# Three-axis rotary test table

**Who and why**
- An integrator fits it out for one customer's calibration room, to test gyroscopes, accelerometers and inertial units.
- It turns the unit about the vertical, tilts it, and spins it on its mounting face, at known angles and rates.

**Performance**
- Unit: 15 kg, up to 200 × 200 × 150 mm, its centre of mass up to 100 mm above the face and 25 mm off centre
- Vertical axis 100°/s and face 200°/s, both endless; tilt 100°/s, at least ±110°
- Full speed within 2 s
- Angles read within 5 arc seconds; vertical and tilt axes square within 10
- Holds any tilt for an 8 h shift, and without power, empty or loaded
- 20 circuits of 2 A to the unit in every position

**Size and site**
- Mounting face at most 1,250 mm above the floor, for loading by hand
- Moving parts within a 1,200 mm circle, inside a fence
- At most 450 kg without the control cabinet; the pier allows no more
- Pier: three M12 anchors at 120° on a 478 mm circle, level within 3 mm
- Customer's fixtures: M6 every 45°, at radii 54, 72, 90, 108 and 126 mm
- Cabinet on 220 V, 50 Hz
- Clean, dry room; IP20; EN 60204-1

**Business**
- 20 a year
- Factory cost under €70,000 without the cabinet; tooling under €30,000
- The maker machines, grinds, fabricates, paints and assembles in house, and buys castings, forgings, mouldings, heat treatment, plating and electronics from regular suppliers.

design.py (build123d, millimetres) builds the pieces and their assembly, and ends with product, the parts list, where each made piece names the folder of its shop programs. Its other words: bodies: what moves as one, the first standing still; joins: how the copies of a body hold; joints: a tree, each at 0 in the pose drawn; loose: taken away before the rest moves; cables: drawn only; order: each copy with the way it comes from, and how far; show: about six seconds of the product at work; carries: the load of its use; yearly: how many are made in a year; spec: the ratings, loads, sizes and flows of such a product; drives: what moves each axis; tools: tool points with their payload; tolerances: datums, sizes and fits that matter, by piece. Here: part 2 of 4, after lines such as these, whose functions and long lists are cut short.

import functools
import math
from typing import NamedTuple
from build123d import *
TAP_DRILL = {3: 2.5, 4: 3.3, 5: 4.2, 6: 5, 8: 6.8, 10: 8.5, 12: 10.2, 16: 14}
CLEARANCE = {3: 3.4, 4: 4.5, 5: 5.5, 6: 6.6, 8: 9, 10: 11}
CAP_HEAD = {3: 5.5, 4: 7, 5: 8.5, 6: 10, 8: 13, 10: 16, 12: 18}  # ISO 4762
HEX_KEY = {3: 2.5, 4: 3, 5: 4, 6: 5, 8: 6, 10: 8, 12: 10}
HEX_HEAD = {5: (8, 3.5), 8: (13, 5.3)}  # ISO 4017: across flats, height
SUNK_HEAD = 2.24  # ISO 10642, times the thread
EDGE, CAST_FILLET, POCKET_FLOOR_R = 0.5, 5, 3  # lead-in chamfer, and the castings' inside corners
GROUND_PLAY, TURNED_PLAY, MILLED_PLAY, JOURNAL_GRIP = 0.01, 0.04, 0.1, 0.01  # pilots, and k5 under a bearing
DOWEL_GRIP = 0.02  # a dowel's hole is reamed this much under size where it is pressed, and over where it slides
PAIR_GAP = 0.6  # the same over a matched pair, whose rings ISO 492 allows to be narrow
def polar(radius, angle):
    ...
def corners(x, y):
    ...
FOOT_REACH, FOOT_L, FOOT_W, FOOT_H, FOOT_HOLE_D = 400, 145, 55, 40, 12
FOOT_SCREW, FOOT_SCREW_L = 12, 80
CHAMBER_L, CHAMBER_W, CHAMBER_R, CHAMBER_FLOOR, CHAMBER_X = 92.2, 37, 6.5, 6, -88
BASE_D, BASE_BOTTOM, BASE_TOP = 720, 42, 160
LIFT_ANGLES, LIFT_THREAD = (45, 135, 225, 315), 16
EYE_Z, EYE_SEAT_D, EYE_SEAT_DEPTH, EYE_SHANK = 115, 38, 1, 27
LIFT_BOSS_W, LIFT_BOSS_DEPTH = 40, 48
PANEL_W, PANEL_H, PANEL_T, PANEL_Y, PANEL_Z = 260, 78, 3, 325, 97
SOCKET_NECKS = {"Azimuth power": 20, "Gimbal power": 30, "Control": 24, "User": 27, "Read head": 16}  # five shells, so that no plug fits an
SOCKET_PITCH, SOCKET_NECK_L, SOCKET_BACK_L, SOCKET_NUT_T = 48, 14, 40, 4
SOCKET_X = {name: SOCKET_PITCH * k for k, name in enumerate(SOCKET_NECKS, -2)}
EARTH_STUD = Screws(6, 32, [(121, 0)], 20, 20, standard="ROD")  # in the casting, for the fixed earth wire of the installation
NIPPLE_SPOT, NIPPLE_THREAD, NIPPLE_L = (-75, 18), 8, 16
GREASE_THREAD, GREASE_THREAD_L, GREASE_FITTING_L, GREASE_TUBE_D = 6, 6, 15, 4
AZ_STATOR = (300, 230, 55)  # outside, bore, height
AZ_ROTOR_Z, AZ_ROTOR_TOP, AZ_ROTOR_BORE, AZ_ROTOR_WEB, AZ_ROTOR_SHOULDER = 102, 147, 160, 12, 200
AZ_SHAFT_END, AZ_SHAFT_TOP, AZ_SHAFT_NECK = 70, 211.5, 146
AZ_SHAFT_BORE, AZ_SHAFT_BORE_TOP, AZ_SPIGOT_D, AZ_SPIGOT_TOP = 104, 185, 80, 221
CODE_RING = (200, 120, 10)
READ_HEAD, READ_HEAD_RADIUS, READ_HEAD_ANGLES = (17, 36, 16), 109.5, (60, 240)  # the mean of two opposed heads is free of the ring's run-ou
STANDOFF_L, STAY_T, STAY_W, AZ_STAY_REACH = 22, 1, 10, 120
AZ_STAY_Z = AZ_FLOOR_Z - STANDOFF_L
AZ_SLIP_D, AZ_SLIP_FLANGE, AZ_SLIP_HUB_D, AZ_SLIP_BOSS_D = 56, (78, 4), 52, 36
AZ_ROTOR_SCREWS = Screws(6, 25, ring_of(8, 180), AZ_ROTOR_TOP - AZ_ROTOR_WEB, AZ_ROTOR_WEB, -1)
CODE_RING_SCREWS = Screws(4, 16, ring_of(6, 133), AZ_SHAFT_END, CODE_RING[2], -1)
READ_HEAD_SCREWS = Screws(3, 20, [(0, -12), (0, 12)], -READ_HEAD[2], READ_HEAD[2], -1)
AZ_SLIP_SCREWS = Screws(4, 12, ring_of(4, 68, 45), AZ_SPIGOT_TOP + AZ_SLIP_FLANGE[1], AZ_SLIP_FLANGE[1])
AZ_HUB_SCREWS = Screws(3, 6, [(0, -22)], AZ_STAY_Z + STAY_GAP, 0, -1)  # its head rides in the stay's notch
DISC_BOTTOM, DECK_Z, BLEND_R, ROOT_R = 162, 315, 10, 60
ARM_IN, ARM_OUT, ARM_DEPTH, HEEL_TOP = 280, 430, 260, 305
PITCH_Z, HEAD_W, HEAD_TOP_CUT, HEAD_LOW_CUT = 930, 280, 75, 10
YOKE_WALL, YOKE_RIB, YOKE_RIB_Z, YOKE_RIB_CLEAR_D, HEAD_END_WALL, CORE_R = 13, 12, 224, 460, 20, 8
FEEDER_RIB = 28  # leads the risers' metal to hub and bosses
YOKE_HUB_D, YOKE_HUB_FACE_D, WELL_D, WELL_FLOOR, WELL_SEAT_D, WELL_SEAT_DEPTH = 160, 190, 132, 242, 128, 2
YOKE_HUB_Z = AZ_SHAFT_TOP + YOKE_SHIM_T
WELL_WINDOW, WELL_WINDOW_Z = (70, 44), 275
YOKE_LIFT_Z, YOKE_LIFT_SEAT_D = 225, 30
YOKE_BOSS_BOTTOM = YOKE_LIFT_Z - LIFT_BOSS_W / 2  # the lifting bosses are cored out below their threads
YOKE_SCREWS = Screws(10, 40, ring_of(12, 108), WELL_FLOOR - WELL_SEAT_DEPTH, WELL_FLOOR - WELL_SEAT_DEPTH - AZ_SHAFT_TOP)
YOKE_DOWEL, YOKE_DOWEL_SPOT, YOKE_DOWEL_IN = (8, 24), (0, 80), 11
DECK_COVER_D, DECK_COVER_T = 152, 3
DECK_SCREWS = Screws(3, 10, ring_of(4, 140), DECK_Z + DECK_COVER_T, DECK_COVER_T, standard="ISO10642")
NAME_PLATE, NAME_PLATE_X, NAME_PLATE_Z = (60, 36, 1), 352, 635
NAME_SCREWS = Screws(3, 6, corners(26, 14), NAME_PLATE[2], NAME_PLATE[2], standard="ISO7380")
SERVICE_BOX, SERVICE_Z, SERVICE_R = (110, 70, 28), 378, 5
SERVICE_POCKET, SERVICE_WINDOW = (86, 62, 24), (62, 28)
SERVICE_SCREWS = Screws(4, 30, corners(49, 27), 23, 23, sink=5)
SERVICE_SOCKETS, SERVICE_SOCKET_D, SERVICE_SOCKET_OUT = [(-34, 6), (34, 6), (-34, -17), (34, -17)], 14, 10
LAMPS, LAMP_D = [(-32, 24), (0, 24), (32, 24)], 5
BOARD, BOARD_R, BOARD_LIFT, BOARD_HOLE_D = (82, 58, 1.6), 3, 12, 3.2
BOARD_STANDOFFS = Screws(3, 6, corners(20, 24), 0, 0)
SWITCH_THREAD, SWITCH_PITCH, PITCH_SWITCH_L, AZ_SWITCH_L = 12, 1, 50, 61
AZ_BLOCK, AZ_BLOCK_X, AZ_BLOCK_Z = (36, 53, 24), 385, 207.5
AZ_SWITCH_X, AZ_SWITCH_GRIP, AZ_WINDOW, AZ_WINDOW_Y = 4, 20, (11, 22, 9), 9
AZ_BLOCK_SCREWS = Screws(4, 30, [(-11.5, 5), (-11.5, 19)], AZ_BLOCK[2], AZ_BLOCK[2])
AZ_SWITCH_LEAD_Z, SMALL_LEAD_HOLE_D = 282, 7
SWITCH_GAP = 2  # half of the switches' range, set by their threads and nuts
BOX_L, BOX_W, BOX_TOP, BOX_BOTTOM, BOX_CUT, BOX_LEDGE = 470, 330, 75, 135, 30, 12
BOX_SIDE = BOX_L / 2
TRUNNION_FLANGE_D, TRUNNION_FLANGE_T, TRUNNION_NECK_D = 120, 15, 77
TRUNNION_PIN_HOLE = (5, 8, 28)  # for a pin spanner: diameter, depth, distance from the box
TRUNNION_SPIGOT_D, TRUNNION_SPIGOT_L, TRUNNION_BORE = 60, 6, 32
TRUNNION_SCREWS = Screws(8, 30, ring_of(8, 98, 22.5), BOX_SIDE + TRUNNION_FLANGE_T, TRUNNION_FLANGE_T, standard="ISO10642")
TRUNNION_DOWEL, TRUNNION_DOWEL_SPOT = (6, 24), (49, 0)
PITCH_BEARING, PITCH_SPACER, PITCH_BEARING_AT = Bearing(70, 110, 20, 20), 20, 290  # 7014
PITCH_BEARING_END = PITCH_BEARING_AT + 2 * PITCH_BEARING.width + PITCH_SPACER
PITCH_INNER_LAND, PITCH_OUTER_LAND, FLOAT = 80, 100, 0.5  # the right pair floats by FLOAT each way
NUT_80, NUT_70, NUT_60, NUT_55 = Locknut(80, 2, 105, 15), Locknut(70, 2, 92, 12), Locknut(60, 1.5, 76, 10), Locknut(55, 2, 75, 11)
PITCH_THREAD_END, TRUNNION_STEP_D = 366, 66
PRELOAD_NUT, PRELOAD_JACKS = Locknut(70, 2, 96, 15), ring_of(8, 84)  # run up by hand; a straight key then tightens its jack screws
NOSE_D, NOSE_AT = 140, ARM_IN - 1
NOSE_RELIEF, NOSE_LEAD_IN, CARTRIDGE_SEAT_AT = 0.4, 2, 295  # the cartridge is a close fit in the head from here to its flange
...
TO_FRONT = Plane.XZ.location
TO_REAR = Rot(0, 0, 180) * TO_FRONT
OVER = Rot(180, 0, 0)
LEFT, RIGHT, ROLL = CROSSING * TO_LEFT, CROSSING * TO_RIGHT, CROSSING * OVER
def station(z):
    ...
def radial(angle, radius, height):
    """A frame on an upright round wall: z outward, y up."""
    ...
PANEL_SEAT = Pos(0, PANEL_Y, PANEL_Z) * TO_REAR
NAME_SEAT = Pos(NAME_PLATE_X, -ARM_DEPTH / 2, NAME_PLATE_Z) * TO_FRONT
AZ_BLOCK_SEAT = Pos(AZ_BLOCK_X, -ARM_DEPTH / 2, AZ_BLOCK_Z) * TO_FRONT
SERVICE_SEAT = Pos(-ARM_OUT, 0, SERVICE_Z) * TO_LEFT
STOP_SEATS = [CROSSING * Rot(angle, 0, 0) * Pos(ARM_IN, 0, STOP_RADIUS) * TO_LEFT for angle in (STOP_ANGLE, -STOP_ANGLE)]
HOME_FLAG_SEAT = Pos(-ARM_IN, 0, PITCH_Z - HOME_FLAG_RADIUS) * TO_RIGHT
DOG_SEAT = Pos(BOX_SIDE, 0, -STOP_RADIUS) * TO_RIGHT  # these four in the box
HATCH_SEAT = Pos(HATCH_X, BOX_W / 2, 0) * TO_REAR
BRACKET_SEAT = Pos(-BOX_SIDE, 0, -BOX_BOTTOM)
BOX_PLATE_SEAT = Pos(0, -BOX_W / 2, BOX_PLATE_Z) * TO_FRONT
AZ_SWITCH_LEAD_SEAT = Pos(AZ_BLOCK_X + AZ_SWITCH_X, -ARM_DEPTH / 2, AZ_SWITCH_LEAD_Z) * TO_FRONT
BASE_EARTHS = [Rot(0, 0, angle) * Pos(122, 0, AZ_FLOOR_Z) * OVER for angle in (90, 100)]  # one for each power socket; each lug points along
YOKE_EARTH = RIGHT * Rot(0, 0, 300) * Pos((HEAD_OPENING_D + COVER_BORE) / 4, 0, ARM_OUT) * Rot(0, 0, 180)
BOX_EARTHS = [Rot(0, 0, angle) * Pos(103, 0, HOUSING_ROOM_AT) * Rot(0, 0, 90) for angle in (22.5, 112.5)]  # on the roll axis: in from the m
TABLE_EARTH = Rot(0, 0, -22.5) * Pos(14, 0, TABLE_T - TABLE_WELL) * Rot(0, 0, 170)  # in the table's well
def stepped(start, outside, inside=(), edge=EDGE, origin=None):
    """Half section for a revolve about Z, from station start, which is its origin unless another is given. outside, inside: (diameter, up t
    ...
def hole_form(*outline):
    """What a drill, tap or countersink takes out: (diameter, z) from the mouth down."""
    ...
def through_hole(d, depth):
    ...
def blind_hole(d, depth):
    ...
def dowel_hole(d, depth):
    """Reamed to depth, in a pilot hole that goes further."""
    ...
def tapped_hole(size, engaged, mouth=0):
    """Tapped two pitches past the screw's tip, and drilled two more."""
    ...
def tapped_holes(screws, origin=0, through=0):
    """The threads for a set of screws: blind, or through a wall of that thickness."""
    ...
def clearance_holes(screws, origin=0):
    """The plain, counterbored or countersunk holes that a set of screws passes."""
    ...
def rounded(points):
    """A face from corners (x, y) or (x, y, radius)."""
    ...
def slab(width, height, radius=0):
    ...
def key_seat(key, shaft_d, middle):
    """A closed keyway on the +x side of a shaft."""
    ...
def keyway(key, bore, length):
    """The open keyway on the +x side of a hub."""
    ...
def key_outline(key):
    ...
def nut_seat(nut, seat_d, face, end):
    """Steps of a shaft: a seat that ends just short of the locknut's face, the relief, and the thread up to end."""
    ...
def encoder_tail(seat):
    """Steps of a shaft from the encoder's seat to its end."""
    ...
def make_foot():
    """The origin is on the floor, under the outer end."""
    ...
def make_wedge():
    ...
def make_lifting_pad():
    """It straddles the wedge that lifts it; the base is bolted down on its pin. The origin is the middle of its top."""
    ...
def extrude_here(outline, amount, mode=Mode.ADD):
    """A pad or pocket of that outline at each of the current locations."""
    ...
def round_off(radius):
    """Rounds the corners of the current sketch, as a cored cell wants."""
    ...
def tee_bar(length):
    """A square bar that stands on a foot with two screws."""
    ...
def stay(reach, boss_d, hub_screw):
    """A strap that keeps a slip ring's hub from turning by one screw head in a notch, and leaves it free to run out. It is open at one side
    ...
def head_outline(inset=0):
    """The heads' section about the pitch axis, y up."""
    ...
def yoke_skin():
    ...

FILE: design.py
@functools.cache
def arm_room():
    """The hollow of the right arm and its head."""
    inner, outer, roof = ARM_IN + YOKE_WALL, ARM_OUT - YOKE_WALL, DECK_Z - YOKE_WALL
    toe, neck = BASE_D / 2 - YOKE_WALL / 2 - 2, PITCH_Z - HEAD_W / 2
    side = [(ARM_IN - ROOT_R - YOKE_WALL, DISC_BOTTOM + YOKE_WALL), (toe, DISC_BOTTOM + YOKE_WALL, CORE_R), (outer, HEEL_TOP + 3, CORE_R), (outer, neck - 2 * HEAD_END_WALL),
            (ARM_OUT - HEAD_END_WALL, neck - HEAD_END_WALL), (ARM_OUT - HEAD_END_WALL, PITCH_Z), (inner, PITCH_Z), (inner, roof, ROOT_R + YOKE_WALL), (ARM_IN - ROOT_R - YOKE_WALL, roof)]
    with BuildPart() as room:
        extrude(Plane.XZ * rounded(side), ARM_DEPTH / 2 - YOKE_WALL, both=True)
        fillet(room.edges().group_by(Axis.Y)[0] + room.edges().group_by(Axis.Y)[-1], CAST_FILLET)
        with Locations(RIGHT * station(inner)):
            extrude_here([(x, max(y, -HEAD_W / 3), CORE_R) for x, y in head_outline(YOKE_WALL)[2:]], ARM_OUT - HEAD_END_WALL - inner)
            Cylinder(HEAD_BOSS_D / 2, HEAD_BOSS_AT - inner, align=UP, mode=Mode.SUBTRACT)
            Box(HEAD_W, FEEDER_RIB, HEAD_BOSS_AT - inner - 5, align=UP, mode=Mode.SUBTRACT)
    return room.part


def disc_cells(bottom, top, bosses):
    """The cells between the disc's ribs, from one height to another, with or without the bosses of the lifting threads."""
    radius = BASE_D / 2
    with BuildPart() as cells:
        with BuildSketch(Plane.XY.offset(bottom)):
            Circle(radius - YOKE_WALL)
            Circle(YOKE_HUB_D / 2, mode=Mode.SUBTRACT)
            with Locations((0, (ARM_DEPTH - YOKE_WALL) / 2), (0, (YOKE_WALL - ARM_DEPTH) / 2)):
                Rectangle(BASE_D, YOKE_WALL, mode=Mode.SUBTRACT)
            for angle in (*LIFT_ANGLES[:2], 90):
                Rectangle(BASE_D, YOKE_RIB, rotation=angle, mode=Mode.SUBTRACT)
            Rectangle(FEEDER_RIB, radius, align=(Align.CENTER, Align.MIN), mode=Mode.SUBTRACT)
            if bosses:
                with PolarLocations(radius, len(LIFT_ANGLES), LIFT_ANGLES[0]):
                    RectangleRounded(2 * LIFT_BOSS_DEPTH, LIFT_BOSS_W - CORE_R, CORE_R, mode=Mode.SUBTRACT)
            round_off(CAST_FILLET + 1)
        extrude(amount=top - bottom)
        fillet(cells.edges().group_by(Axis.Z)[-1], CAST_FILLET)
    return cells.part


@functools.cache
def yoke_room():
    """The hollow of disc and arms, between hub and ribs. The cables run along x, where no rib crosses."""
    with BuildPart() as room:
        add(disc_cells(YOKE_BOSS_BOTTOM - 2 * CAST_FILLET, DECK_Z - YOKE_WALL, bosses=True))
        add(disc_cells(DISC_BOTTOM, YOKE_BOSS_BOTTOM, bosses=False))
        with PolarLocations(0, 2):
            add(arm_room())
        with Locations(station(DISC_BOTTOM)):
            Cylinder(YOKE_RIB_CLEAR_D / 2, YOKE_RIB_Z - DISC_BOTTOM, align=UP)
        with Locations(station(YOKE_HUB_Z)):
            Cylinder(YOKE_HUB_FACE_D / 2, WELL_FLOOR - YOKE_HUB_Z, align=UP, mode=Mode.SUBTRACT)
        with Locations(station(WELL_FLOOR)):
            Cylinder(WELL_D / 2, DECK_Z - WELL_FLOOR, rotation=(0, 0, 90), align=UP)
        extrude(station(WELL_WINDOW_Z) * TO_RIGHT * rounded(slab(*WELL_WINDOW, CORE_R)), YOKE_HUB_FACE_D / 2, both=True)
        with Locations(SERVICE_SEAT):
            extrude_here(slab(*SERVICE_WINDOW, CORE_R), -2 * YOKE_WALL)
    return room.part


def make_yoke():
    with BuildPart() as yoke:
        add(yoke_skin())
        add(yoke_room(), mode=Mode.SUBTRACT)
        with Locations(station(WELL_FLOOR)):
            through_hole(WELL_SEAT_D, WELL_SEAT_DEPTH)
            through_hole(AZ_SPIGOT_D, WELL_FLOOR - YOKE_HUB_Z)
        clearance_holes(YOKE_SCREWS)
        tapped_holes(DECK_SCREWS)
        with Locations(Pos(*YOKE_DOWEL_SPOT, YOKE_HUB_Z) * OVER):
            dowel_hole(YOKE_DOWEL[0] + DOWEL_GRIP, YOKE_DOWEL_IN)
        with Locations(*[radial(angle, BASE_D / 2 - EYE_SEAT_DEPTH, YOKE_LIFT_Z) for angle in LIFT_ANGLES]):
            Cylinder(YOKE_LIFT_SEAT_D / 2, YOKE_WALL, align=UP, mode=Mode.SUBTRACT)
            tapped_hole(LIFT_THREAD, EYE_SHANK)
        with Locations(LEFT, RIGHT):
            with Locations(station(ARM_OUT)):
                through_hole(HEAD_OPENING_D, HEAD_END_WALL)
                through_hole(NOSE_D, ARM_OUT - ARM_IN)
            tapped_holes(CARTRIDGE_SCREWS)
            with Locations(*[(x, y, HEAD_BOSS_AT) for x, y in CARTRIDGE_DOWEL_SPOTS]):
                dowel_hole(CARTRIDGE_DOWEL[0] - DOWEL_GRIP, CARTRIDGE_DOWEL[1] / 2 + 2)
            tapped_holes(RIGHT_COVER_SCREWS)
        with Locations(LEFT):
            tapped_holes(STATOR_RING_SCREWS)
            with Locations(*[(x, y, ARM_OUT) for x, y in (BRAKE_LEAD_SPOT, *LIMIT_SPOTS)]):
                through_hole(SMALL_LEAD_HOLE_D, HEAD_END_WALL)
        with Locations(*STOP_SEATS, HOME_FLAG_SEAT):
            tapped_holes(BAR_SCREWS, through=YOKE_WALL)
        with Locations(SERVICE_SEAT):
            tapped_holes(SERVICE_SCREWS, through=YOKE_WALL)
            tapped_holes(BOARD_STANDOFFS)
        with Locations(NAME_SEAT):
            tapped_holes(NAME_SCREWS)
        with Locations(AZ_BLOCK_SEAT):
            tapped_holes(AZ_BLOCK_SCREWS)
        with Locations(AZ_SWITCH_LEAD_SEAT):
            through_hole(SMALL_LEAD_HOLE_D, YOKE_WALL)
        with Locations(YOKE_EARTH):
            tapped_holes(EARTH_SCREWS)
    return yoke.part


def make_deck_cover():
    with BuildPart() as cover:
        Cylinder(DECK_COVER_D / 2, DECK_COVER_T, align=UP)
        clearance_holes(DECK_SCREWS, DECK_Z)
    return cover.part


def label(size, screws):
    extrude_here(slab(*size[:2], 1), size[2])
    clearance_holes(screws)


def make_name_plate():
    with BuildPart() as plate:
        label(NAME_PLATE, NAME_SCREWS)
    return plate.part


def make_service_box():
    """A lid over the board; the origin is on the arm's wall."""
    with BuildPart() as lid:
        extrude_here(slab(*SERVICE_BOX[:2], SERVICE_R), SERVICE_BOX[2])
        extrude_here(slab(*SERVICE_POCKET[:2], SERVICE_R), SERVICE_POCKET[2], Mode.SUBTRACT)
        for spots, d in ((SERVICE_SOCKETS, SERVICE_SOCKET_D), (LAMPS, LAMP_D)):
            with Locations(*[(x, y, SERVICE_BOX[2]) for x, y in spots]):
                through_hole(d + 0.5, SERVICE_BOX[2] - SERVICE_POCKET[2])
        clearance_holes(SERVICE_SCREWS)
    return lid.part


def make_service_board():
    with BuildPart() as board:
        extrude_here(slab(*BOARD[:2], BOARD_R), BOARD[2])
        with Locations(*[(x, y, BOARD[2]) for x, y in BOARD_STANDOFFS.spots]):
            through_hole(BOARD_HOLE_D, BOARD[2])
    return board.part


AZ_SWITCH_SEAT = Pos(AZ_SWITCH_X, -AZ_BLOCK[1] / 2, AZ_BLOCK[2] / 2) * TO_FRONT  # in the block, z down


def make_switch_block():
    """Holds the azimuth home switch, whose barrel shows in the window."""
    with BuildPart() as block:
        Box(*AZ_BLOCK, align=UP)
        with Locations(AZ_SWITCH_SEAT):
            through_hole(SWITCH_THREAD, AZ_SWITCH_GRIP)
            with Locations(station(-AZ_SWITCH_GRIP)):
                through_hole(SWITCH_THREAD + 0.5, AZ_BLOCK[1])
        with Locations((AZ_SWITCH_X, AZ_WINDOW_Y, AZ_BLOCK[2])):
            extrude_here(slab(*AZ_WINDOW[:2], 4.5), -AZ_WINDOW[2], Mode.SUBTRACT)
        clearance_holes(AZ_BLOCK_SCREWS)
    return block.part


def head_cover(thickness, screws):
    extrude_here(head_outline(), thickness)
    Cylinder(COVER_BORE / 2, thickness, align=UP, mode=Mode.SUBTRACT)
    clearance_holes(screws, ARM_OUT)
    tapped_holes(END_PLATE_SCREWS, -thickness)


def make_left_cover():
    with BuildPart() as cover:
        head_cover(LEFT_COVER_T, LEFT_COVER_SCREWS)
    return cover.part


STOP_BUTTON_SEAT = Pos(STOP_BUTTON_X, -HEAD_W / 2, RIGHT_COVER_T / 2) * TO_FRONT  # in the cover, z down
STOP_BUTTON_NECK = 10


def make_right_cover():
    with BuildPart() as cover:
        head_cover(RIGHT_COVER_T, RIGHT_COVER_SCREWS)
        with Locations(STOP_BUTTON_SEAT):
            through_hole(TAP_DRILL[STOP_BUTTON_THREAD], HEAD_W / 4)
            tapped_hole(STOP_BUTTON_THREAD, STOP_BUTTON_NECK)
    return cover.part


def make_left_end_plate():
    with BuildPart() as plate:
        extrude_here(head_outline(), END_PLATE_T)
        clearance_holes(END_PLATE_SCREWS)
    return plate.part


def make_right_end_plate():
    with BuildPart() as plate:
        add(make_left_end_plate())
        Cylinder(END_PLATE_HOLE_D / 2, END_PLATE_T, align=UP, mode=Mode.SUBTRACT)
        tapped_holes(END_CAP_SCREWS, through=END_PLATE_T)
    return plate.part


def make_end_cap():
    with BuildPart() as cap:
        Cylinder(END_CAP_D / 2, END_CAP_T, align=UP)
        clearance_holes(END_CAP_SCREWS, END_PLATE_T)
    return cap.part


def make_stop():
    with BuildPart() as stop:
        tee_bar(STOP_L)
    return stop.part


BUFFER_OUTLINE = [(0, -BAR_W / 2), (BUFFER_T[0], -BAR_W / 2), (BUFFER_T[1], BAR_W / 2), (0, BAR_W / 2)]


def make_buffer():
    """Bonded to a stop's flank; it is thicker toward the outside, so that the dog meets it flat."""
    with BuildPart() as buffer:
        extrude_here(BUFFER_OUTLINE, BUFFER_L)
    return buffer.part


def make_pitch_flag():
    with BuildPart() as flag:
        tee_bar(HOME_FLAG_L)
    return flag.part


# ---------------------------------------------------------------- pitch axis
TRUNNION_AT = BOX_SIDE - TRUNNION_SPIGOT_L


def trunnion(shift, tail, inside):
    """Spigot, flange, neck, journal and locknut thread, then its own tail. The origin is the spigot's end."""
    outside = [(TRUNNION_SPIGOT_D - TURNED_PLAY / 2, BOX_SIDE), (TRUNNION_FLANGE_D, BOX_SIDE + TRUNNION_FLANGE_T), (TRUNNION_NECK_D, PITCH_BEARING_AT + shift),
               *nut_seat(PRELOAD_NUT, PITCH_BEARING.bore + JOURNAL_GRIP, PITCH_BEARING_END + shift, PITCH_THREAD_END), *tail]
    revolve(stepped(TRUNNION_AT, outside, inside), Axis.Z)
    clearance_holes(TRUNNION_SCREWS, TRUNNION_AT)
    with Locations((*TRUNNION_DOWEL_SPOT, TRUNNION_SPIGOT_L + TRUNNION_FLANGE_T)):
        through_hole(TRUNNION_DOWEL[0] + DOWEL_GRIP, TRUNNION_FLANGE_T)
    with Locations(radial(90, TRUNNION_NECK_D / 2, TRUNNION_SPIGOT_L + TRUNNION_PIN_HOLE[2])):
        blind_hole(*TRUNNION_PIN_HOLE[:2])


def make_left_trunnion():
    with BuildPart() as shaft:
        tail = [(TRUNNION_STEP_D, HUB_AT), *nut_seat(NUT_55, NUT_55.thread - TURNED_PLAY, BRAKE_END, LEFT_TRUNNION_END)]
        trunnion(0, tail, [(TRUNNION_BORE, LEFT_TRUNNION_END)])
        key_seat(PITCH_KEY, NUT_55.thread, PITCH_KEY_AT - TRUNNION_AT)
        tapped_holes(LIMIT_CAM_SCREWS, TRUNNION_AT)
    return shaft.part


LIMIT_CAM_OUTLINE = [(x, LIMIT_CAM_REACH if y > 0 else -LIMIT_CAM_TAIL, 2) for x, y in corners(LIMIT_CAM_W / 2, 1)]


def make_limit_cam():
    """Turns with the left trunnion, and covers a limit switch past each end of the range."""
    with BuildPart() as cam:
        extrude_here(LIMIT_CAM_OUTLINE, LIMIT_CAM_T)
        clearance_holes(LIMIT_CAM_SCREWS, LEFT_TRUNNION_END)
    return cam.part


def make_right_trunnion():
    end = PITCH_ENCODER_AT + SHAFT_TAIL
    with BuildPart() as shaft:
        trunnion(FLOAT, [(TRUNNION_STEP_D, PITCH_ENCODER_AT), *encoder_tail(PITCH_ENCODER_AT)], [(TRUNNION_BORE, end - SLIP_L - 3), (SLIP_D + SLIP_PLAY, end)])
        tapped_holes(SLIP_SCREWS, TRUNNION_AT - PITCH_ENCODER_AT)
    return shaft.part


def make_pitch_cartridge():
    with BuildPart() as cartridge:
        inside = [(TRUNNION_NECK_D + LABYRINTH, CARTRIDGE_LIP_AT), (PITCH_OUTER_LAND, PITCH_BEARING_AT), (PITCH_BEARING.outer, CARTRIDGE_END)]
        outside = [(NOSE_D - NOSE_RELIEF, CARTRIDGE_SEAT_AT), (NOSE_D - TURNED_PLAY, HEAD_BOSS_AT), (CARTRIDGE_FLANGE_D, CARTRIDGE_END)]
        revolve(stepped(NOSE_AT, outside, inside), Axis.Z)
        nose, seat, step = outside[0][0] / 2, outside[1][0] / 2, CARTRIDGE_SEAT_AT - NOSE_AT
        revolve(Plane.XZ * rounded([(nose, step - NOSE_LEAD_IN), (seat, step), (nose, step)]), Axis.Z)
        clearance_holes(CARTRIDGE_SCREWS, NOSE_AT)
        with Locations(*[(x, y, CARTRIDGE_END - NOSE_AT) for x, y in CARTRIDGE_DOWEL_SPOTS]):
            through_hole(CARTRIDGE_DOWEL[0] + DOWEL_GRIP, CARTRIDGE_END - HEAD_BOSS_AT)
        tapped_holes(ENCODER_CAP_SCREWS, NOSE_AT)
    return cartridge.part


def spacer(outer, bore, length):
    revolve(stepped(0, [(outer, length)], [(bore, length)]), Axis.Z)


SPACER_PLAY = 0.2


def make_pitch_inner_spacer():
    with BuildPart() as ring:
        spacer(PITCH_INNER_LAND, PITCH_BEARING.bore + SPACER_PLAY, PITCH_SPACER)
    return ring.part


def make_pitch_outer_spacer():
    with BuildPart() as ring:
        spacer(PITCH_BEARING.outer - SPACER_PLAY, PITCH_OUTER_LAND, PITCH_SPACER)
    return ring.part


def make_bearing_cap():
    with BuildPart() as cap:
        revolve(stepped(PITCH_BEARING_END, [(PITCH_BEARING.outer - MILLED_PLAY, CARTRIDGE_END + PAIR_GAP), (PITCH_CAP_D, PITCH_CAP_END)], [(PITCH_OUTER_LAND, PITCH_CAP_END)]), Axis.Z)
        clearance_holes(PITCH_CAP_SCREWS, PITCH_BEARING_END)
    return cap.part


ENCODER_CAP_AT = PITCH_BEARING_END + 2 * FLOAT


def make_encoder_cap():
    end = PITCH_ENCODER_AT + ENCODER_RECESS
    with BuildPart() as cap:
        outside = [(PITCH_BEARING.outer - TURNED_PLAY, CARTRIDGE_END), (PITCH_CAP_D, ENCODER_CAP_STEP), (ENCODER_CAP_D, end)]
        revolve(stepped(ENCODER_CAP_AT, outside, [(PITCH_OUTER_LAND, PITCH_ENCODER_AT), (ENCODER_D + MILLED_PLAY, end)]), Axis.Z)
        clearance_holes(ENCODER_CAP_SCREWS, ENCODER_CAP_AT)
        tapped_holes(ENCODER_SCREWS, ENCODER_CAP_AT - PITCH_ENCODER_AT, through=PITCH_ENCODER_AT - ENCODER_CAP_STEP)
    return cap.part


def make_rotor_hub():
    with BuildPart() as hub:
        revolve(stepped(HUB_AT, [(PITCH_ROTOR_BORE - TURNED_PLAY, PITCH_ROTOR_END), (HUB_FLANGE_D, HUB_END)], [(NUT_55.thread, HUB_END)]), Axis.Z)
        keyway(PITCH_KEY, NUT_55.thread, HUB_END - HUB_AT)
        clearance_holes(PITCH_ROTOR_SCREWS, HUB_AT)
    return hub.part

def make_stator_ring():
    origin = STATOR_RING_AT
    with BuildPart() as ring:
        inside = [(PITCH_STATOR[0] + TURNED_PLAY, PITCH_STATOR_END), (STATOR_RING_BORE, BRAKE_AT), (BRAKE_D + MILLED_PLAY, STATOR_RING_END)]
        revolve(stepped(origin, [(HEAD_OPENING_D - MILLED_PLAY, ARM_OUT), (STATOR_RING_D, STATOR_RING_END)], inside), Axis.Z)
        clearance_holes(STATOR_RING_SCREWS, origin)
        clearance_holes(PITCH_STATOR_SCREWS, origin)
        tapped_holes(BRAKE_SCREWS, origin, through=BRAKE_AT - PITCH_STATOR_END)
        with Locations((*BRAKE_LEAD_SPOT, STATOR_RING_END - origin)):
            through_hole(SMALL_LEAD_HOLE_D, STATOR_RING_END - ARM_OUT)
        with Locations(*[(x, y, STATOR_RING_END - origin) for x, y in LIMIT_SPOTS]):
            through_hole(LIMIT_THREAD, STATOR_RING_END - ARM_OUT)
    return ring.part


def make_slip_ring_stay():
    with BuildPart() as strap:
        extrude(stay(STAY_REACH, SLIP_BOSS_D, HUB_SCREWS), STAY_T)
        clearance_holes(STAY_SCREWS, STAY_AT)
    return strap.part


# ---------------------------------------------------------------- box and roll axis
def box_outline(inset=0):
    x, y, cut = BOX_SIDE - inset, BOX_W / 2 - inset, BOX_CUT - inset * (2 - math.sqrt(2))
    return [(x, cut - y), (x, y - cut), (x - cut, y), (cut - x, y), (-x, y - cut), (-x, cut - y), (cut - x, -y), (x - cut, -y)]


@functools.cache
def box_room():
    floor, roof = BOX_FLOOR - BOX_BOTTOM, BOX_TOP - BOX_ROOF
    with BuildSketch() as plan:
        add(rounded(box_outline(BOX_WALL)))
        with Locations((BOX_SIDE, 0), (-BOX_SIDE, 0)):
            RectangleRounded(2 * BOX_PAD, BOX_PAD_W, CORE_R, mode=Mode.SUBTRACT)
        round_off(CORE_R)
    with BuildPart() as room:
        with BuildSketch(Plane.XY.offset(floor)):
            add(plan.sketch)
            Circle(BOX_BOSS_D / 2, mode=Mode.SUBTRACT)
            with Locations((0, BOX_RIB_Y), (0, -BOX_RIB_Y)):
                Rectangle(BOX_L, BOX_WALL, mode=Mode.SUBTRACT)
            Rectangle(BOX_WALL, BOX_W, mode=Mode.SUBTRACT)
            round_off(CAST_FILLET + 1)
        extrude(amount=-BOX_BOSS_AT - floor)
        extrude(station(-BOX_BOSS_AT) * plan.sketch, roof + BOX_BOSS_AT)
        fillet(room.edges().group_by(Axis.Z)[0] + room.edges().group_by(Axis.Z)[-1], CAST_FILLET)
    return room.part


ROLL_WAYS = [polar(ROLL_WAY_RADIUS, angle) for angle in ROLL_WAY_ANGLES]


def make_box():
    """The origin is where the axes cross."""
    with BuildPart() as box:
        with Locations(station(-BOX_BOTTOM)):
            extrude_here(box_outline(), BOX_BOTTOM + BOX_TOP)
        with Locations(station(BOX_TOP)):
            Box(BOX_L, BOX_W, BOX_LEDGE, align=DOWN)
            through_hole(BOX_OPENING_D, BOX_ROOF)
            with Locations(*BOX_HOLES):
                through_hole(BOX_HOLE_D, BOX_ROOF)
        add(box_room(), mode=Mode.SUBTRACT)
        tapped_holes(BOX_STUDS)
        with Locations(OVER):
            with Locations(station(BOX_BOTTOM)):
                through_hole(BOX_RECESS_D, BOX_BOTTOM - BOX_SEAT_AT)
                through_hole(ROLL_CARTRIDGE_D + MILLED_PLAY, BOX_BOTTOM - BOX_BOSS_AT)
                with Locations(*ROLL_WAYS):
                    through_hole(ROLL_WAY_D, BOX_BOTTOM - BOX_BOSS_AT)
            with Locations((*ROLL_LEAD_SPOT, BOX_SEAT_AT)):
                through_hole(ROLL_LEAD_HOLE_D, BOX_SEAT_AT - BOX_BOSS_AT)
            tapped_holes(ROLL_CARTRIDGE_SCREWS, through=BOX_SEAT_AT - BOX_BOSS_AT)
            tapped_holes(HOUSING_SCREWS)
        with Locations(Pos(*GLAND_SPOT, -BOX_BOTTOM) * OVER):
            through_hole(GLAND_THREAD, BOX_FLOOR)
        with Locations(TO_LEFT, TO_RIGHT):
            tapped_holes(TRUNNION_SCREWS, through=BOX_PAD)
            with Locations(station(BOX_SIDE)):
                through_hole(TRUNNION_SPIGOT_D, BOX_PAD)
                with Locations(TRUNNION_DOWEL_SPOT):
                    dowel_hole(TRUNNION_DOWEL[0] - DOWEL_GRIP, TRUNNION_DOWEL[1] - TRUNNION_FLANGE_T + 2)
        with Locations(DOG_SEAT):
            tapped_holes(BAR_SCREWS)
        with Locations(BRACKET_SEAT):
            tapped_holes(BRACKET_SCREWS, through=BOX_FLOOR)
        with Locations(BOX_PLATE_SEAT):
            tapped_holes(BOX_PLATE_SCREWS)
        with Locations(HATCH_SEAT):
            extrude_here(slab(*HATCH_WINDOW, HATCH_R), -BOX_WALL, Mode.SUBTRACT)
            tapped_holes(HATCH_SCREWS, through=BOX_WALL)
    return box.part


def make_hatch():
    with BuildPart() as hatch:
        extrude_here(slab(*HATCH[:2], HATCH_R), HATCH[2])
        clearance_holes(HATCH_SCREWS)
    return hatch.part


def make_box_plate():
    with BuildPart() as plate:
        label(BOX_PLATE, BOX_PLATE_SCREWS)
    return plate.part


BRACKET_OUTLINE = [(0, 0), (0, BRACKET_T - BRACKET_DROP, 5), (-BRACKET_TOE, BRACKET_T - BRACKET_DROP), (-BRACKET_TOE, -BRACKET_DROP), (BRACKET_POST, -BRACKET_DROP),
                   (BRACKET_POST, -BRACKET_T, 5), (BRACKET_HEEL, -BRACKET_T), (BRACKET_HEEL, 0)]


def make_switch_bracket():
    """Hangs under the box's left end, and carries the pitch home switch past its flag."""
    with BuildPart() as bracket:
        extrude(Plane.XZ * rounded(BRACKET_OUTLINE), BRACKET_W / 2, both=True)
        clearance_holes(BRACKET_SCREWS)
        with Locations((-PITCH_SWITCH_OUT, 0, BRACKET_T - BRACKET_DROP)):
            through_hole(SWITCH_THREAD, BRACKET_T)
    return bracket.part


def make_roll_cartridge():
    origin = ROLL_CARTRIDGE_AT
    with BuildPart() as cartridge:
        inside = [(ROLL_BEARING.outer, ROLL_BEARING_END), (ROLL_OUTER_LAND, ROLL_BEARING_END + 6), (ROLL_NUT_ROOM, ROLL_CARTRIDGE_END)]
        revolve(stepped(origin, [(ROLL_CARTRIDGE_D - 2, BOX_BOSS_AT - 2), (ROLL_CARTRIDGE_D, BOX_SEAT_AT), (ROLL_FLANGE_D, ROLL_CARTRIDGE_END)], inside), Axis.Z)
        clearance_holes(ROLL_CARTRIDGE_SCREWS, origin)
        tapped_holes(RETAINER_SCREWS, origin)
        with Locations((*ROLL_LEAD_SPOT, ROLL_CARTRIDGE_END - origin)):
            through_hole(ROLL_LEAD_HOLE_D, ROLL_CARTRIDGE_END - BOX_SEAT_AT)
    return cartridge.part


def make_roll_inner_spacer():
    with BuildPart() as ring:
        spacer(ROLL_INNER_LAND, ROLL_BEARING.bore + SPACER_PLAY, ROLL_SPACER)
    return ring.part


def make_roll_outer_spacer():
    with BuildPart() as ring:
        spacer(ROLL_BEARING.outer - SPACER_PLAY, ROLL_OUTER_LAND, ROLL_SPACER)
    return ring.part


def make_retainer():
    """Clamps the roll bearings' outer rings; its collar is a labyrinth over the spindle's shoulder."""
    with BuildPart() as retainer:
        outside = [(RETAINER_COLLAR_D, RETAINER_FACE), (ROLL_CARTRIDGE_D - 1, ROLL_CARTRIDGE_AT - PAIR_GAP), (ROLL_BEARING.outer - MILLED_PLAY, ROLL_BEARING_AT)]
        inside = [(SPINDLE_D + LABYRINTH, ROLL_BEARING_AT - SPINDLE_COLLAR_T - LABYRINTH), (ROLL_INNER_LAND + LABYRINTH, ROLL_BEARING_AT - 2), (ROLL_OUTER_LAND, ROLL_BEARING_AT)]
        revolve(stepped(RETAINER_COLLAR_AT, outside, inside), Axis.Z)
        clearance_holes(RETAINER_SCREWS, RETAINER_COLLAR_AT)
    return retainer.part


SPINDLE_AT, SPINDLE_END = TABLE_UNDER - SPINDLE_SPIGOT_L, ROLL_ENCODER_AT + SHAFT_TAIL
ROLL_KEY_AT = (ROLL_ROTOR_AT + ROLL_ROTOR_END) / 2


def make_spindle():
    with BuildPart() as spindle:
        outside = [(SPINDLE_SPIGOT_D - TURNED_PLAY / 2, TABLE_UNDER), (SPINDLE_D, ROLL_BEARING_AT - SPINDLE_COLLAR_T), (ROLL_INNER_LAND, ROLL_BEARING_AT),
                   *nut_seat(NUT_80, ROLL_BEARING.bore + JOURNAL_GRIP, ROLL_BEARING_END, ROLL_THREAD_END), (SPINDLE_STEP_D, ROLL_ROTOR_AT),
                   *nut_seat(NUT_70, NUT_70.thread - TURNED_PLAY, ROLL_ROTOR_END, ROLL_ENCODER_AT), *encoder_tail(ROLL_ENCODER_AT)]
        revolve(stepped(SPINDLE_AT, outside, [(SPINDLE_BORE, SPINDLE_END - SLIP_L - 3), (SLIP_D + SLIP_PLAY, SPINDLE_END)]), Axis.Z)
        key_seat(ROLL_KEY, NUT_70.thread, ROLL_KEY_AT - SPINDLE_AT)
        tapped_holes(TABLE_SCREWS, SPINDLE_AT)
        tapped_holes(SLIP_SCREWS, SPINDLE_AT - ROLL_ENCODER_AT)
        with Locations(Pos(*TABLE_DOWEL_SPOT, SPINDLE_SPIGOT_L) * OVER):
            dowel_hole(TABLE_DOWEL[0] - DOWEL_GRIP, TABLE_DOWEL[1] / 2)
    return spindle.part


TABLE_SOCKET_SEATS = [Pos(*polar(TABLE_SOCKET_RADIUS, angle)) * OVER for angle in TABLE_SOCKET_ANGLES]
TABLE_SOCKET_L = 8  # the neck ends above the cable way


def make_table():
    """The origin is the middle of its face, z down."""
    with BuildPart() as table:
        inside = [(0, TABLE_T - TABLE_WELL), (TABLE_WELL_D, TABLE_T - SPINDLE_SPIGOT_L - 1), (SPINDLE_SPIGOT_D, TABLE_T)]
        revolve(stepped(0, [(TABLE_D, TABLE_T)], inside, 1), Axis.Z)
        clearance_holes(TABLE_SCREWS, TABLE_FACE)
        tapped_holes(TABLE_THREADS, TABLE_FACE)
        with Locations(*TABLE_SOCKET_SEATS):
            through_hole(TABLE_SOCKET_THREAD, TABLE_T)
        with Locations(*[radial(angle, TABLE_D / 2, TABLE_T / 2) for angle in TABLE_SOCKET_ANGLES]):
            blind_hole(TABLE_WAY_D, TABLE_WAY_L)
        with Locations((*TABLE_DOWEL_SPOT, TABLE_T)):
            dowel_hole(TABLE_DOWEL[0] + DOWEL_GRIP, TABLE_DOWEL[1] / 2 + 1)
        with Locations(TABLE_EARTH):
            tapped_holes(EARTH_SCREWS)
    return table.part


HOUSING_AT = BOX_BOTTOM - HOUSING_SPIGOT_L


def make_drive_housing():
    with BuildPart() as housing:
        inside = [(ROLL_STATOR[0] + TURNED_PLAY, ROLL_STATOR_END), (HOUSING_WEB_BORE, ROLL_ENCODER_AT), (ENCODER_D + MILLED_PLAY, HOUSING_ROOM_AT), (HOUSING_ROOM_D, HOUSING_END)]
        revolve(stepped(HOUSING_AT, [(BOX_RECESS_D - MILLED_PLAY, BOX_BOTTOM), (HOUSING_D, HOUSING_END)], inside), Axis.Z)
        clearance_holes(HOUSING_SCREWS, HOUSING_AT)
        clearance_holes(ROLL_STATOR_SCREWS, HOUSING_AT)
        tapped_holes(ENCODER_SCREWS, HOUSING_AT - ROLL_ENCODER_AT, through=ROLL_ENCODER_AT - ROLL_STATOR_END)
        tapped_holes(END_COVER_SCREWS, HOUSING_AT)
        with Locations(*[(x, y, HOUSING_ROOM_AT - HOUSING_AT) for x, y in ROLL_WAYS]):
            through_hole(ROLL_WAY_D, HOUSING_ROOM_AT - BOX_BOTTOM)
        with Locations(*[station(-HOUSING_AT) * seat for seat in BOX_EARTHS]):
            tapped_holes(EARTH_SCREWS)
    return housing.part


END_COVER_AT = HOUSING_END - 3


def make_end_cover():
    """Closes the housing, makes room for the slip ring, and centres the weights."""
    with BuildPart() as cover:
        outside = [(HOUSING_ROOM_D - MILLED_PLAY, HOUSING_END), (HOUSING_D, END_COVER_END), (HAT_D, WEIGHTS_END - 1)]
        inside = [(HOUSING_ROOM_D - 2 * HAT_WALL, HOUSING_END), (HAT_D - 2 * HAT_WALL, WEIGHTS_END - 1 - HAT_WALL), (0, WEIGHTS_END - 1)]
        revolve(stepped(END_COVER_AT, outside, inside), Axis.Z)
        clearance_holes(END_COVER_SCREWS, END_COVER_AT)
        with Locations(*[(x, y, END_COVER_END - END_COVER_AT) for x, y in WEIGHT_SPOTS]):
            through_hole(WEIGHT_STUD, END_COVER_END - HOUSING_END)
    return cover.part


def make_trim_disc():
    with BuildPart() as disc:
        revolve(stepped(0, [(HOUSING_D, WEIGHT_T)], [(HAT_D + 1, WEIGHT_T)]), Axis.Z)
        with Locations(*[(x, y, WEIGHT_T) for x, y in WEIGHT_SPOTS]):
            through_hole(CLEARANCE[WEIGHT_STUD], WEIGHT_T)
    return disc.part


def make_post():
    """A round nut for the weights, with two holes for a face spanner."""
    with BuildPart() as post:
        revolve(stepped(0, [(POST_D, POST_L)], edge=1), Axis.Z)
        with Locations(station(POST_L)):
            through_hole(WEIGHT_STUD, POST_L)
            with PolarLocations(12, 2):
                blind_hole(4, 5)
    return post.part


# ---------------------------------------------------------------- bought parts
def hexagon(across_flats):
    with BuildSketch() as outline:
        RegularPolygon(across_flats / 2, 6, major_radius=False)
    return outline.sketch


@functools.cache
def make_screw(standard, size, length):
    tip = [(size, 0.1 * size - length), (0.8 * size, -length)]
    sunk = SUNK_HEAD * size
    form, top, key = {
        "ISO4017": ([(size, 0)], 0, 0),
        "ROD": ([(size, 0)], 0, 0),
        "ISO4762": ([(CAP_HEAD[size] - 0.2 * size, size), (CAP_HEAD[size], 0.9 * size), (CAP_HEAD[size], 0), (size, 0)], size, HEX_KEY[size]),
        "ISO10642": ([(sunk, 0), (size, (size - sunk) / 2)], 0, 0.62 * size),
        "ISO7380": ([(0.85 * size, 0.55 * size), (1.5 * size, 0.35 * size), (1.9 * size, 0.08 * size), (1.9 * size, 0), (size, 0)], 0.55 * size, 0.66 * size),
        "ISO4026": ([(size, 0)], 0, size / 2),
    }[standard]
    with BuildPart() as screw:
        add(hole_form(*form, *tip))
        if key:
            extrude(station(top) * hexagon(key + 0.08), -0.5 * size, mode=Mode.SUBTRACT)
        if standard == "ISO4017":
            extrude(hexagon(HEX_HEAD[size][0]), HEX_HEAD[size][1])
    return screw.part


def screws(which, *frames):
    """The copies of a set of screws, in each frame."""
    return [frame * place * make_screw(which.standard, which.size, which.length) for frame in frames or [Location()] for place in which.places()]


def make_nut(thread, across_flats, height):
    with BuildPart() as nut:
        extrude(hexagon(across_flats), height)
        Cylinder(thread / 2, height, align=UP, mode=Mode.SUBTRACT)
    return nut.part


def make_washer(bore, outer, thickness):
    with BuildPart() as washer:
        Cylinder(outer / 2, thickness, align=UP)
        Cylinder(bore / 2, thickness, align=UP, mode=Mode.SUBTRACT)
    return washer.part


def make_standoff(size, length):
    """Male and female: a stud below z = 0, a thread in its top."""
    with BuildPart() as standoff:
        extrude(hexagon(1.75 * size), length)
        Cylinder(size / 2, STANDOFFS.length, align=DOWN)
        with Locations(station(length)):
            through_hole(size, 2.25 * size)
    return standoff.part


def make_dowel(d, length):
    with BuildPart() as dowel:
        revolve(stepped(0, [(d, length)], edge=0.1 * d), Axis.Z)
    return dowel.part


def make_key(key):
    with BuildPart() as bar:
        extrude(Plane.YZ * key_outline(key), key.height, dir=(1, 0, 0))
    return bar.part


def make_locknut(nut):
    with BuildPart() as ring:
        revolve(stepped(0, [(nut.thread + 12, 1), (nut.outer, nut.width)], [(nut.thread, nut.width)]), Axis.Z)
        with PolarLocations(nut.outer / 2, 4, 45):
            Box(6, 8, nut.width, align=UP, mode=Mode.SUBTRACT)
    return ring.part


THRUST_RING_T = 3


def make_preload_nut():
    """Nut and thrust ring, with the sockets of its jack screws in the back."""
    with BuildPart() as nut:
        outside = [(PITCH_INNER_LAND, 1), (PRELOAD_NUT.outer, PRELOAD_NUT.width)]
        revolve(stepped(0, outside, [(PRELOAD_NUT.thread + SPACER_PLAY, THRUST_RING_T), (PRELOAD_NUT.thread, PRELOAD_NUT.width)]), Axis.Z)
        with BuildSketch(Plane.XY.offset(PRELOAD_NUT.width)):
            with Locations(*PRELOAD_JACKS):
                RegularPolygon(HEX_KEY[4] / 2, 6, major_radius=False)
        extrude(amount=-HEX_KEY[4], mode=Mode.SUBTRACT)
    return nut.part


def raceway(bearing, play):
    """The section that the balls or rollers run in."""
    wall = (bearing.outer - bearing.bore) / 2
    with BuildSketch(Plane.XZ) as section:
        with Locations((bearing.bore / 2 + wall / 2, bearing.width / 2)):
            if bearing.balls:
                Circle(0.29 * wall + play)
            else:
                RegularPolygon(0.3 * wall + play, 4)
    return section.sketch


def make_inner_ring(bearing):
    land = bearing.bore + (0.3 if bearing.balls else 0.47) * (bearing.outer - bearing.bore)
    with BuildPart() as ring:
        revolve(stepped(0, [(land, bearing.width)], [(bearing.bore, bearing.width)], 1), Axis.Z)
        revolve(raceway(bearing, 0), Axis.Z)
    return ring.part


def make_outer_ring(bearing):
    land = bearing.outer - (0.3 if bearing.balls else 0.47) * (bearing.outer - bearing.bore)
    with BuildPart() as ring:
        revolve(stepped(0, [(bearing.outer, bearing.width)], [(land, bearing.width)], 1), Axis.Z)
        revolve(raceway(bearing, 0.04), Axis.Z, mode=Mode.SUBTRACT)
    return ring.part


AZ_JACKET, PITCH_JACKET, ROLL_JACKET = 262, 197, 140  # bores of the stators' mounting faces


def make_stator(size, jacket, which, origin):
    """A potted stator: laminations and jacket, the winding heads set back at both ends."""
    outer, bore, height = size
    with BuildPart() as stator:
        revolve(stepped(0, [(outer, height)], [(jacket, 3), (bore + 6, 10), (bore, height - 10), (bore + 6, height - 3), (jacket, height)], 1), Axis.Z)
        tapped_holes(which, origin)
    return stator.part


def magnets(stator, height):
    """A rotor's sleeve and magnets, a little over 1 mm inside its stator."""
    back = stator[1] - 12
    Cylinder(back / 2, height, align=UP)
    with Locations(station(2)):
        with PolarLocations(back / 2 + 1.5, 2 * round(back / 12)):
            Box(6, 14, height - 4, align=UP)


def make_azimuth_rotor():
    height = AZ_ROTOR_TOP - AZ_ROTOR_Z
    with BuildPart() as rotor:
        magnets(AZ_STATOR, height)
        Cylinder(AZ_ROTOR_BORE / 2, height, align=UP, mode=Mode.SUBTRACT)
        Cylinder(AZ_ROTOR_SHOULDER / 2, height - AZ_ROTOR_WEB, align=UP, mode=Mode.SUBTRACT)
        clearance_holes(AZ_ROTOR_SCREWS, AZ_ROTOR_Z)
    return rotor.part


def make_pitch_rotor():
    with BuildPart() as rotor:
        magnets(PITCH_STATOR, PITCH_ROTOR_L)
        Cylinder(PITCH_ROTOR_BORE / 2, PITCH_ROTOR_L, align=UP, mode=Mode.SUBTRACT)
        tapped_holes(PITCH_ROTOR_SCREWS, PITCH_ROTOR_END - PITCH_ROTOR_L)
    return rotor.part


def make_roll_rotor():
    height = ROLL_ROTOR_END - ROLL_ROTOR_AT
    with BuildPart() as rotor:
        magnets(ROLL_STATOR, height)
        Cylinder(NUT_70.thread / 2, height, align=UP, mode=Mode.SUBTRACT)
        keyway(ROLL_KEY, NUT_70.thread, height)
    return rotor.part


def make_brake_case():
    height = BRAKE_END - BRAKE_AT
    with BuildPart() as case:
        revolve(stepped(0, [(BRAKE_D, height)], [(80, 4), (162, 10.4), (80, height)]), Axis.Z)
        clearance_holes(BRAKE_SCREWS, BRAKE_AT)
    return case.part


def make_brake_disc():
    with BuildPart() as disc:
        revolve(stepped(HUB_END, [(76, BRAKE_AT + 4.2), (160, BRAKE_AT + 10.2), (76, BRAKE_END)], [(NUT_55.thread, BRAKE_END)]), Axis.Z)
        keyway(PITCH_KEY, NUT_55.thread, BRAKE_END - HUB_END)
    return disc.part


def make_encoder_case():
    with BuildPart() as case:
        revolve(stepped(0, [(ENCODER_D, ENCODER_FLANGE_T), (ENCODER_BODY_D, ENCODER_L)], [(78, 14), (124, 20), (78, ENCODER_L)]), Axis.Z)
        clearance_holes(ENCODER_SCREWS)
        tapped_holes(STANDOFFS)
    return case.part


def make_encoder_shaft():
    """The hollow shaft with its code disc."""
    with BuildPart() as shaft:
        revolve(stepped(0, [(77, 16), (120, 18), (77, ENCODER_L)], [(NUT_60.thread, ENCODER_L)]), Axis.Z)
    return shaft.part


def make_code_ring():
    outer, bore, height = CODE_RING
    with BuildPart() as ring:
        spacer(outer, bore, height)
        clearance_holes(CODE_RING_SCREWS, AZ_SHAFT_END)
    return ring.part


def make_read_head():
    with BuildPart() as head:
        Box(*READ_HEAD, align=DOWN)
        clearance_holes(READ_HEAD_SCREWS)
    return head.part


SLIP_SHAFT_D, SLIP_SHAFT_L = 14, 40
AZ_SLIP_AT = AZ_STAY_Z + 8.5


def make_slip_ring_body():
    """The capsule in the shaft's bore; the origin is the encoder's seat."""
    with BuildPart() as body:
        outside = [(SLIP_D, SHAFT_TAIL), (SLIP_FLANGE[0], SHAFT_TAIL + SLIP_FLANGE[1])]
        revolve(stepped(SHAFT_TAIL - SLIP_L, outside, origin=0), Axis.Z)
        with Locations(station(SHAFT_TAIL + SLIP_FLANGE[1])):
            through_hole(SLIP_SHAFT_D + 0.1, SLIP_SHAFT_L + 1)
        clearance_holes(SLIP_SCREWS)
    return body.part


def make_slip_ring_hub():
    face = SHAFT_TAIL + SLIP_FLANGE[1]
    with BuildPart() as hub:
        outside = [(SLIP_SHAFT_D, face + 0.5), (SLIP_HUB_D, HUB_SCREWS.seat), (SLIP_BOSS_D, STAY_AT + SLIP_BOSS_L)]
        revolve(stepped(face - SLIP_SHAFT_L, outside, origin=0), Axis.Z)
        tapped_holes(HUB_SCREWS, through=HUB_SCREWS.seat - face - 0.5)
    return hub.part


def make_main_slip_ring_body():
    with BuildPart() as body:
        top = AZ_SLIP_SCREWS.seat
        revolve(stepped(AZ_SLIP_AT, [(AZ_SLIP_D, AZ_SPIGOT_TOP), (AZ_SLIP_FLANGE[0], top)], [(2 * SLIP_SHAFT_D + 0.1, AZ_SLIP_AT + 2 * SLIP_SHAFT_L + 1), (0, top)]), Axis.Z)
        clearance_holes(AZ_SLIP_SCREWS, AZ_SLIP_AT)
    return body.part


AZ_SLIP_END = AZ_STAY_Z - 17


def make_main_slip_ring_hub():
    with BuildPart() as hub:
        revolve(stepped(AZ_SLIP_END, [(AZ_SLIP_BOSS_D, AZ_HUB_SCREWS.seat), (AZ_SLIP_HUB_D, AZ_SLIP_AT - 0.5), (2 * SLIP_SHAFT_D, AZ_SLIP_AT + 2 * SLIP_SHAFT_L)]), Axis.Z)
        tapped_holes(AZ_HUB_SCREWS, AZ_SLIP_END, through=AZ_SLIP_AT - 0.5 - AZ_HUB_SCREWS.seat)
    return hub.part


def make_lifting_eye():
    """DIN 580 M16."""
    with BuildPart() as eye:
        add(hole_form((26, 12), (35, 6), (35, 0), (LIFT_THREAD, 0), (LIFT_THREAD, -EYE_SHANK)))
        with Locations(station(31) * TO_FRONT):
            Torus(24.5, 6.9)
    return eye.part


def make_proximity_switch(thread, length):
    """Its sensing face is at z = 0, its lead leaves at the other end."""
    with BuildPart() as switch:
        Cylinder(thread / 2, length, align=DOWN)
    return switch.part


def make_grease_nipple():
    """DIN 71412 head on a bulkhead neck, which takes the tube."""
    with BuildPart() as nipple:
        add(hole_form((4.5, 12), (6.5, 10), (6.5, 9), (4.8, 7.5), (4.8, 6), (NIPPLE_THREAD, 4), (NIPPLE_THREAD, -NIPPLE_L)))
        extrude(hexagon(11), 4)
    return nipple.part


def make_grease_fitting():
    with BuildPart() as fitting:
        extrude(hexagon(10), GREASE_FITTING_L)
        Cylinder(GREASE_THREAD / 2, GREASE_THREAD_L, align=DOWN)
        with Locations(station(GREASE_FITTING_L)):
            through_hole(2.5, GREASE_FITTING_L + GREASE_THREAD_L)
    return fitting.part


def make_stop_button():
    with BuildPart() as button:
        Box(*STOP_BUTTON, align=UP)
        Cylinder(STOP_BUTTON_THREAD / 2, STOP_BUTTON_NECK, align=DOWN)
        with Locations(Pos(0, STOP_BUTTON[1] / 2, STOP_BUTTON[2] - 10) * TO_REAR):
            Cylinder(6, 3, align=UP)
    return button.part


def round_socket(outline, well_d, well_depth):
    add(hole_form(*outline))
    with Locations(station(outline[0][1])):
        through_hole(well_d, well_depth)
    with Locations(station(outline[0][1] - well_depth)):
        with PolarLocations(well_d / 4, 4):
            Cylinder(0.6, well_depth - 1, align=UP)


def make_panel_socket(name):
    """Shell, flange and threaded neck; behind them a closed backshell, whose clamp grips the leads."""
    neck = SOCKET_NECKS[name]
    with BuildPart() as socket:
        backshell = [(neck - 2, -SOCKET_NECK_L), (neck - 2, -SOCKET_BACK_L)]
        round_socket([(neck + 1, 17), (neck + 1, 3), (neck + 6, 3), (neck + 6, 0), (neck, 0), (neck, -SOCKET_NECK_L), *backshell], neck - 3, 12)
    return socket.part


def make_socket_nut(name):
    return make_nut(SOCKET_NECKS[name], round(1.2 * SOCKET_NECKS[name]), SOCKET_NUT_T)


def make_plug(name):
    """An in-line plug and its socket, coupled; the origin is the middle of the coupling ring."""
    with BuildPart() as plug:
        Cylinder(PLUG_BODIES[name] / 2, PLUG_L)
        Cylinder(TIE_LOOP_D / 2, PLUG_RING_L)
    return plug.part


def make_table_socket():
    with BuildPart() as socket:
        round_socket([(16, 5), (16, 2), (22, 2), (22, 0), (TABLE_SOCKET_THREAD, 0), (TABLE_SOCKET_THREAD, -TABLE_SOCKET_L)], 12, 7)
    return socket.part


BOARD_FACE = BOARD_LIFT + BOARD[2]


def make_service_socket():
    height = SERVICE_BOX[2] + SERVICE_SOCKET_OUT - BOARD_FACE
    with BuildPart() as socket:
        round_socket([(SERVICE_SOCKET_D, height), (SERVICE_SOCKET_D, 0)], 10, 8)
    return socket.part


def make_lamp():
    with BuildPart() as lamp:
        Cylinder(LAMP_D / 2, SERVICE_BOX[2] + 2.5 - BOARD_FACE, align=UP)
        fillet(lamp.edges().sort_by(Axis.Z)[-1], LAMP_D / 2 - 0.2)
    return lamp.part


def make_gland():
    with BuildPart() as gland:
        add(hole_form((12, 22), (16.7, 16), (16.7, 5.5), (12, 5.5), (12, 0), (GLAND_THREAD, -8)))
        extrude(hexagon(15), 3.5)
        Cylinder(2.5, 50, mode=Mode.SUBTRACT)
    return gland.part


def make_earth_lug():
    with BuildPart() as lug:
        with BuildSketch():
            Circle(LUG_D / 2)
            Rectangle(LUG_REACH, LUG_BARREL_D / 2, align=(Align.MIN, Align.CENTER))
            Circle(EARTH_SCREWS.size / 2 + 0.15, mode=Mode.SUBTRACT)
        extrude(amount=LUG_T)
        with Locations(Pos(LUG_REACH, 0, LUG_BARREL_D / 2 + 0.1) * TO_RIGHT):
            Cylinder(LUG_BARREL_D / 2, LUG_REACH / 2, align=DOWN)
    return lug.part


def make_bush(hole_d, *leads):
    """A rubber bush that is pushed into a hole and grips its leads (x, y, diameter). Without leads it is a cap."""
    with BuildPart() as bush:
        Cylinder(hole_d / 2 + BUSH_LIP, BUSH_LIP, align=UP)
        Cylinder((hole_d + BUSH_SQUEEZE) / 2, BUSH_L, align=DOWN)
        for x, y, d in leads:
            with Locations((x, y, BUSH_LIP)):
                through_hole(d, BUSH_LIP + BUSH_L)
    return bush.part


def make_cable_tie():
    """A bonded saddle and its tie, with the loom along x."""
    with BuildPart() as tie:
        Box(*TIE_BASE, align=UP)
        with Locations(station(TIE_HEIGHT) * TO_RIGHT):
            Cylinder(TIE_LOOP_D / 2 + TIE_STRAP[0], TIE_STRAP[1])
            Cylinder(TIE_LOOP_D / 2, TIE_STRAP[1], mode=Mode.SUBTRACT)
    return tie.part

PITCH_TAIL, ROLL_TAIL = RIGHT * station(PITCH_ENCODER_AT), ROLL * station(ROLL_ENCODER_AT)
PITCH_SIDES = [LEFT, RIGHT * station(FLOAT)]
PITCH_BEARINGS = [side * station(PITCH_BEARING_AT + k * (PITCH_BEARING.width + PITCH_SPACER)) for side in PITCH_SIDES for k in (0, 1)]
ROLL_BEARINGS = [ROLL * station(ROLL_BEARING_AT + k * (ROLL_BEARING.width + ROLL_SPACER)) for k in (0, 1)]
END_PLATE_SEATS = [LEFT * station(ARM_OUT + LEFT_COVER_T), RIGHT * station(ARM_OUT + RIGHT_COVER_T)]
FOOT_SCREW_SEAT = Pos(CHAMBER_X + CHAMBER_L / 2 - FOOT_SCREW, 0, FOOT_H / 2) * TO_RIGHT
PITCH_SWITCH_X, PITCH_SWITCH_Z = -BOX_SIDE - PITCH_SWITCH_OUT, PITCH_Z - HOME_FLAG_RADIUS - BAR_W / 2 - SWITCH_GAP
EARTH_SEATS = [BASE_EARTHS[0], YOKE_EARTH, ROLL * BOX_EARTHS[0], ROLL * station(TABLE_FACE) * TABLE_EARTH, BASE_EARTHS[1], ROLL * BOX_EARTHS[1]]
TIE_SEATS = [Pos(side * DECK_TIE_X, 0, DECK_Z - YOKE_WALL) * OVER for side in (-1, 1)] + [Pos(side * (ARM_IN + YOKE_WALL), 0, ARM_TIE_Z) * Rot(0, side * 90, 0) for side in (-1, 1)]
PLUG_TIE_SEATS = {name: CROSSING * Pos(x, PLUG_Y, BOX_TOP - BOX_ROOF) * OVER * Rot(0, 0, 90) for name, x in PLUG_X.items()}
PLUG_SEATS = {name: seat * station(TIE_HEIGHT) * TO_RIGHT for name, seat in PLUG_TIE_SEATS.items()}
SOCKET_SEATS = {name: PANEL_SEAT * Pos(-x, 0, PANEL_T) for name, x in SOCKET_X.items()}
BEHIND_PANEL, NIPPLE_SEAT, STUD_SEAT = station(-PANEL_T) * OVER, PANEL_SEAT * Pos(*NIPPLE_SPOT, PANEL_T), PANEL_SEAT * Pos(*EARTH_STUD.spots[0], PANEL_T)
BUFFER_SEATS = [STOP_SEATS[0] * Pos(BAR_W / 2, 0, BUFFER_AT), STOP_SEATS[1] * Pos(-BAR_W / 2, 0, BUFFER_AT + BUFFER_L) * Rot(0, 180, 0)]
LIMIT_FACE = LEFT_TRUNNION_END - LIMIT_GAP
THIN_NUT_12 = (SWITCH_THREAD, 18, 6)

if __name__ == "__main__":
    foot, wedge, pad, eye, stop, cartridge, stay_strap = make_foot(), make_wedge(), make_lifting_pad(), make_lifting_eye(), make_stop(), make_pitch_cartridge(), make_slip_ring_stay()
    disc, bolt, lug, tie = make_trim_disc(), make_screw("ISO4762", WEIGHT_STUD, WEIGHT_STUD_L), make_earth_lug(), make_cable_tie()
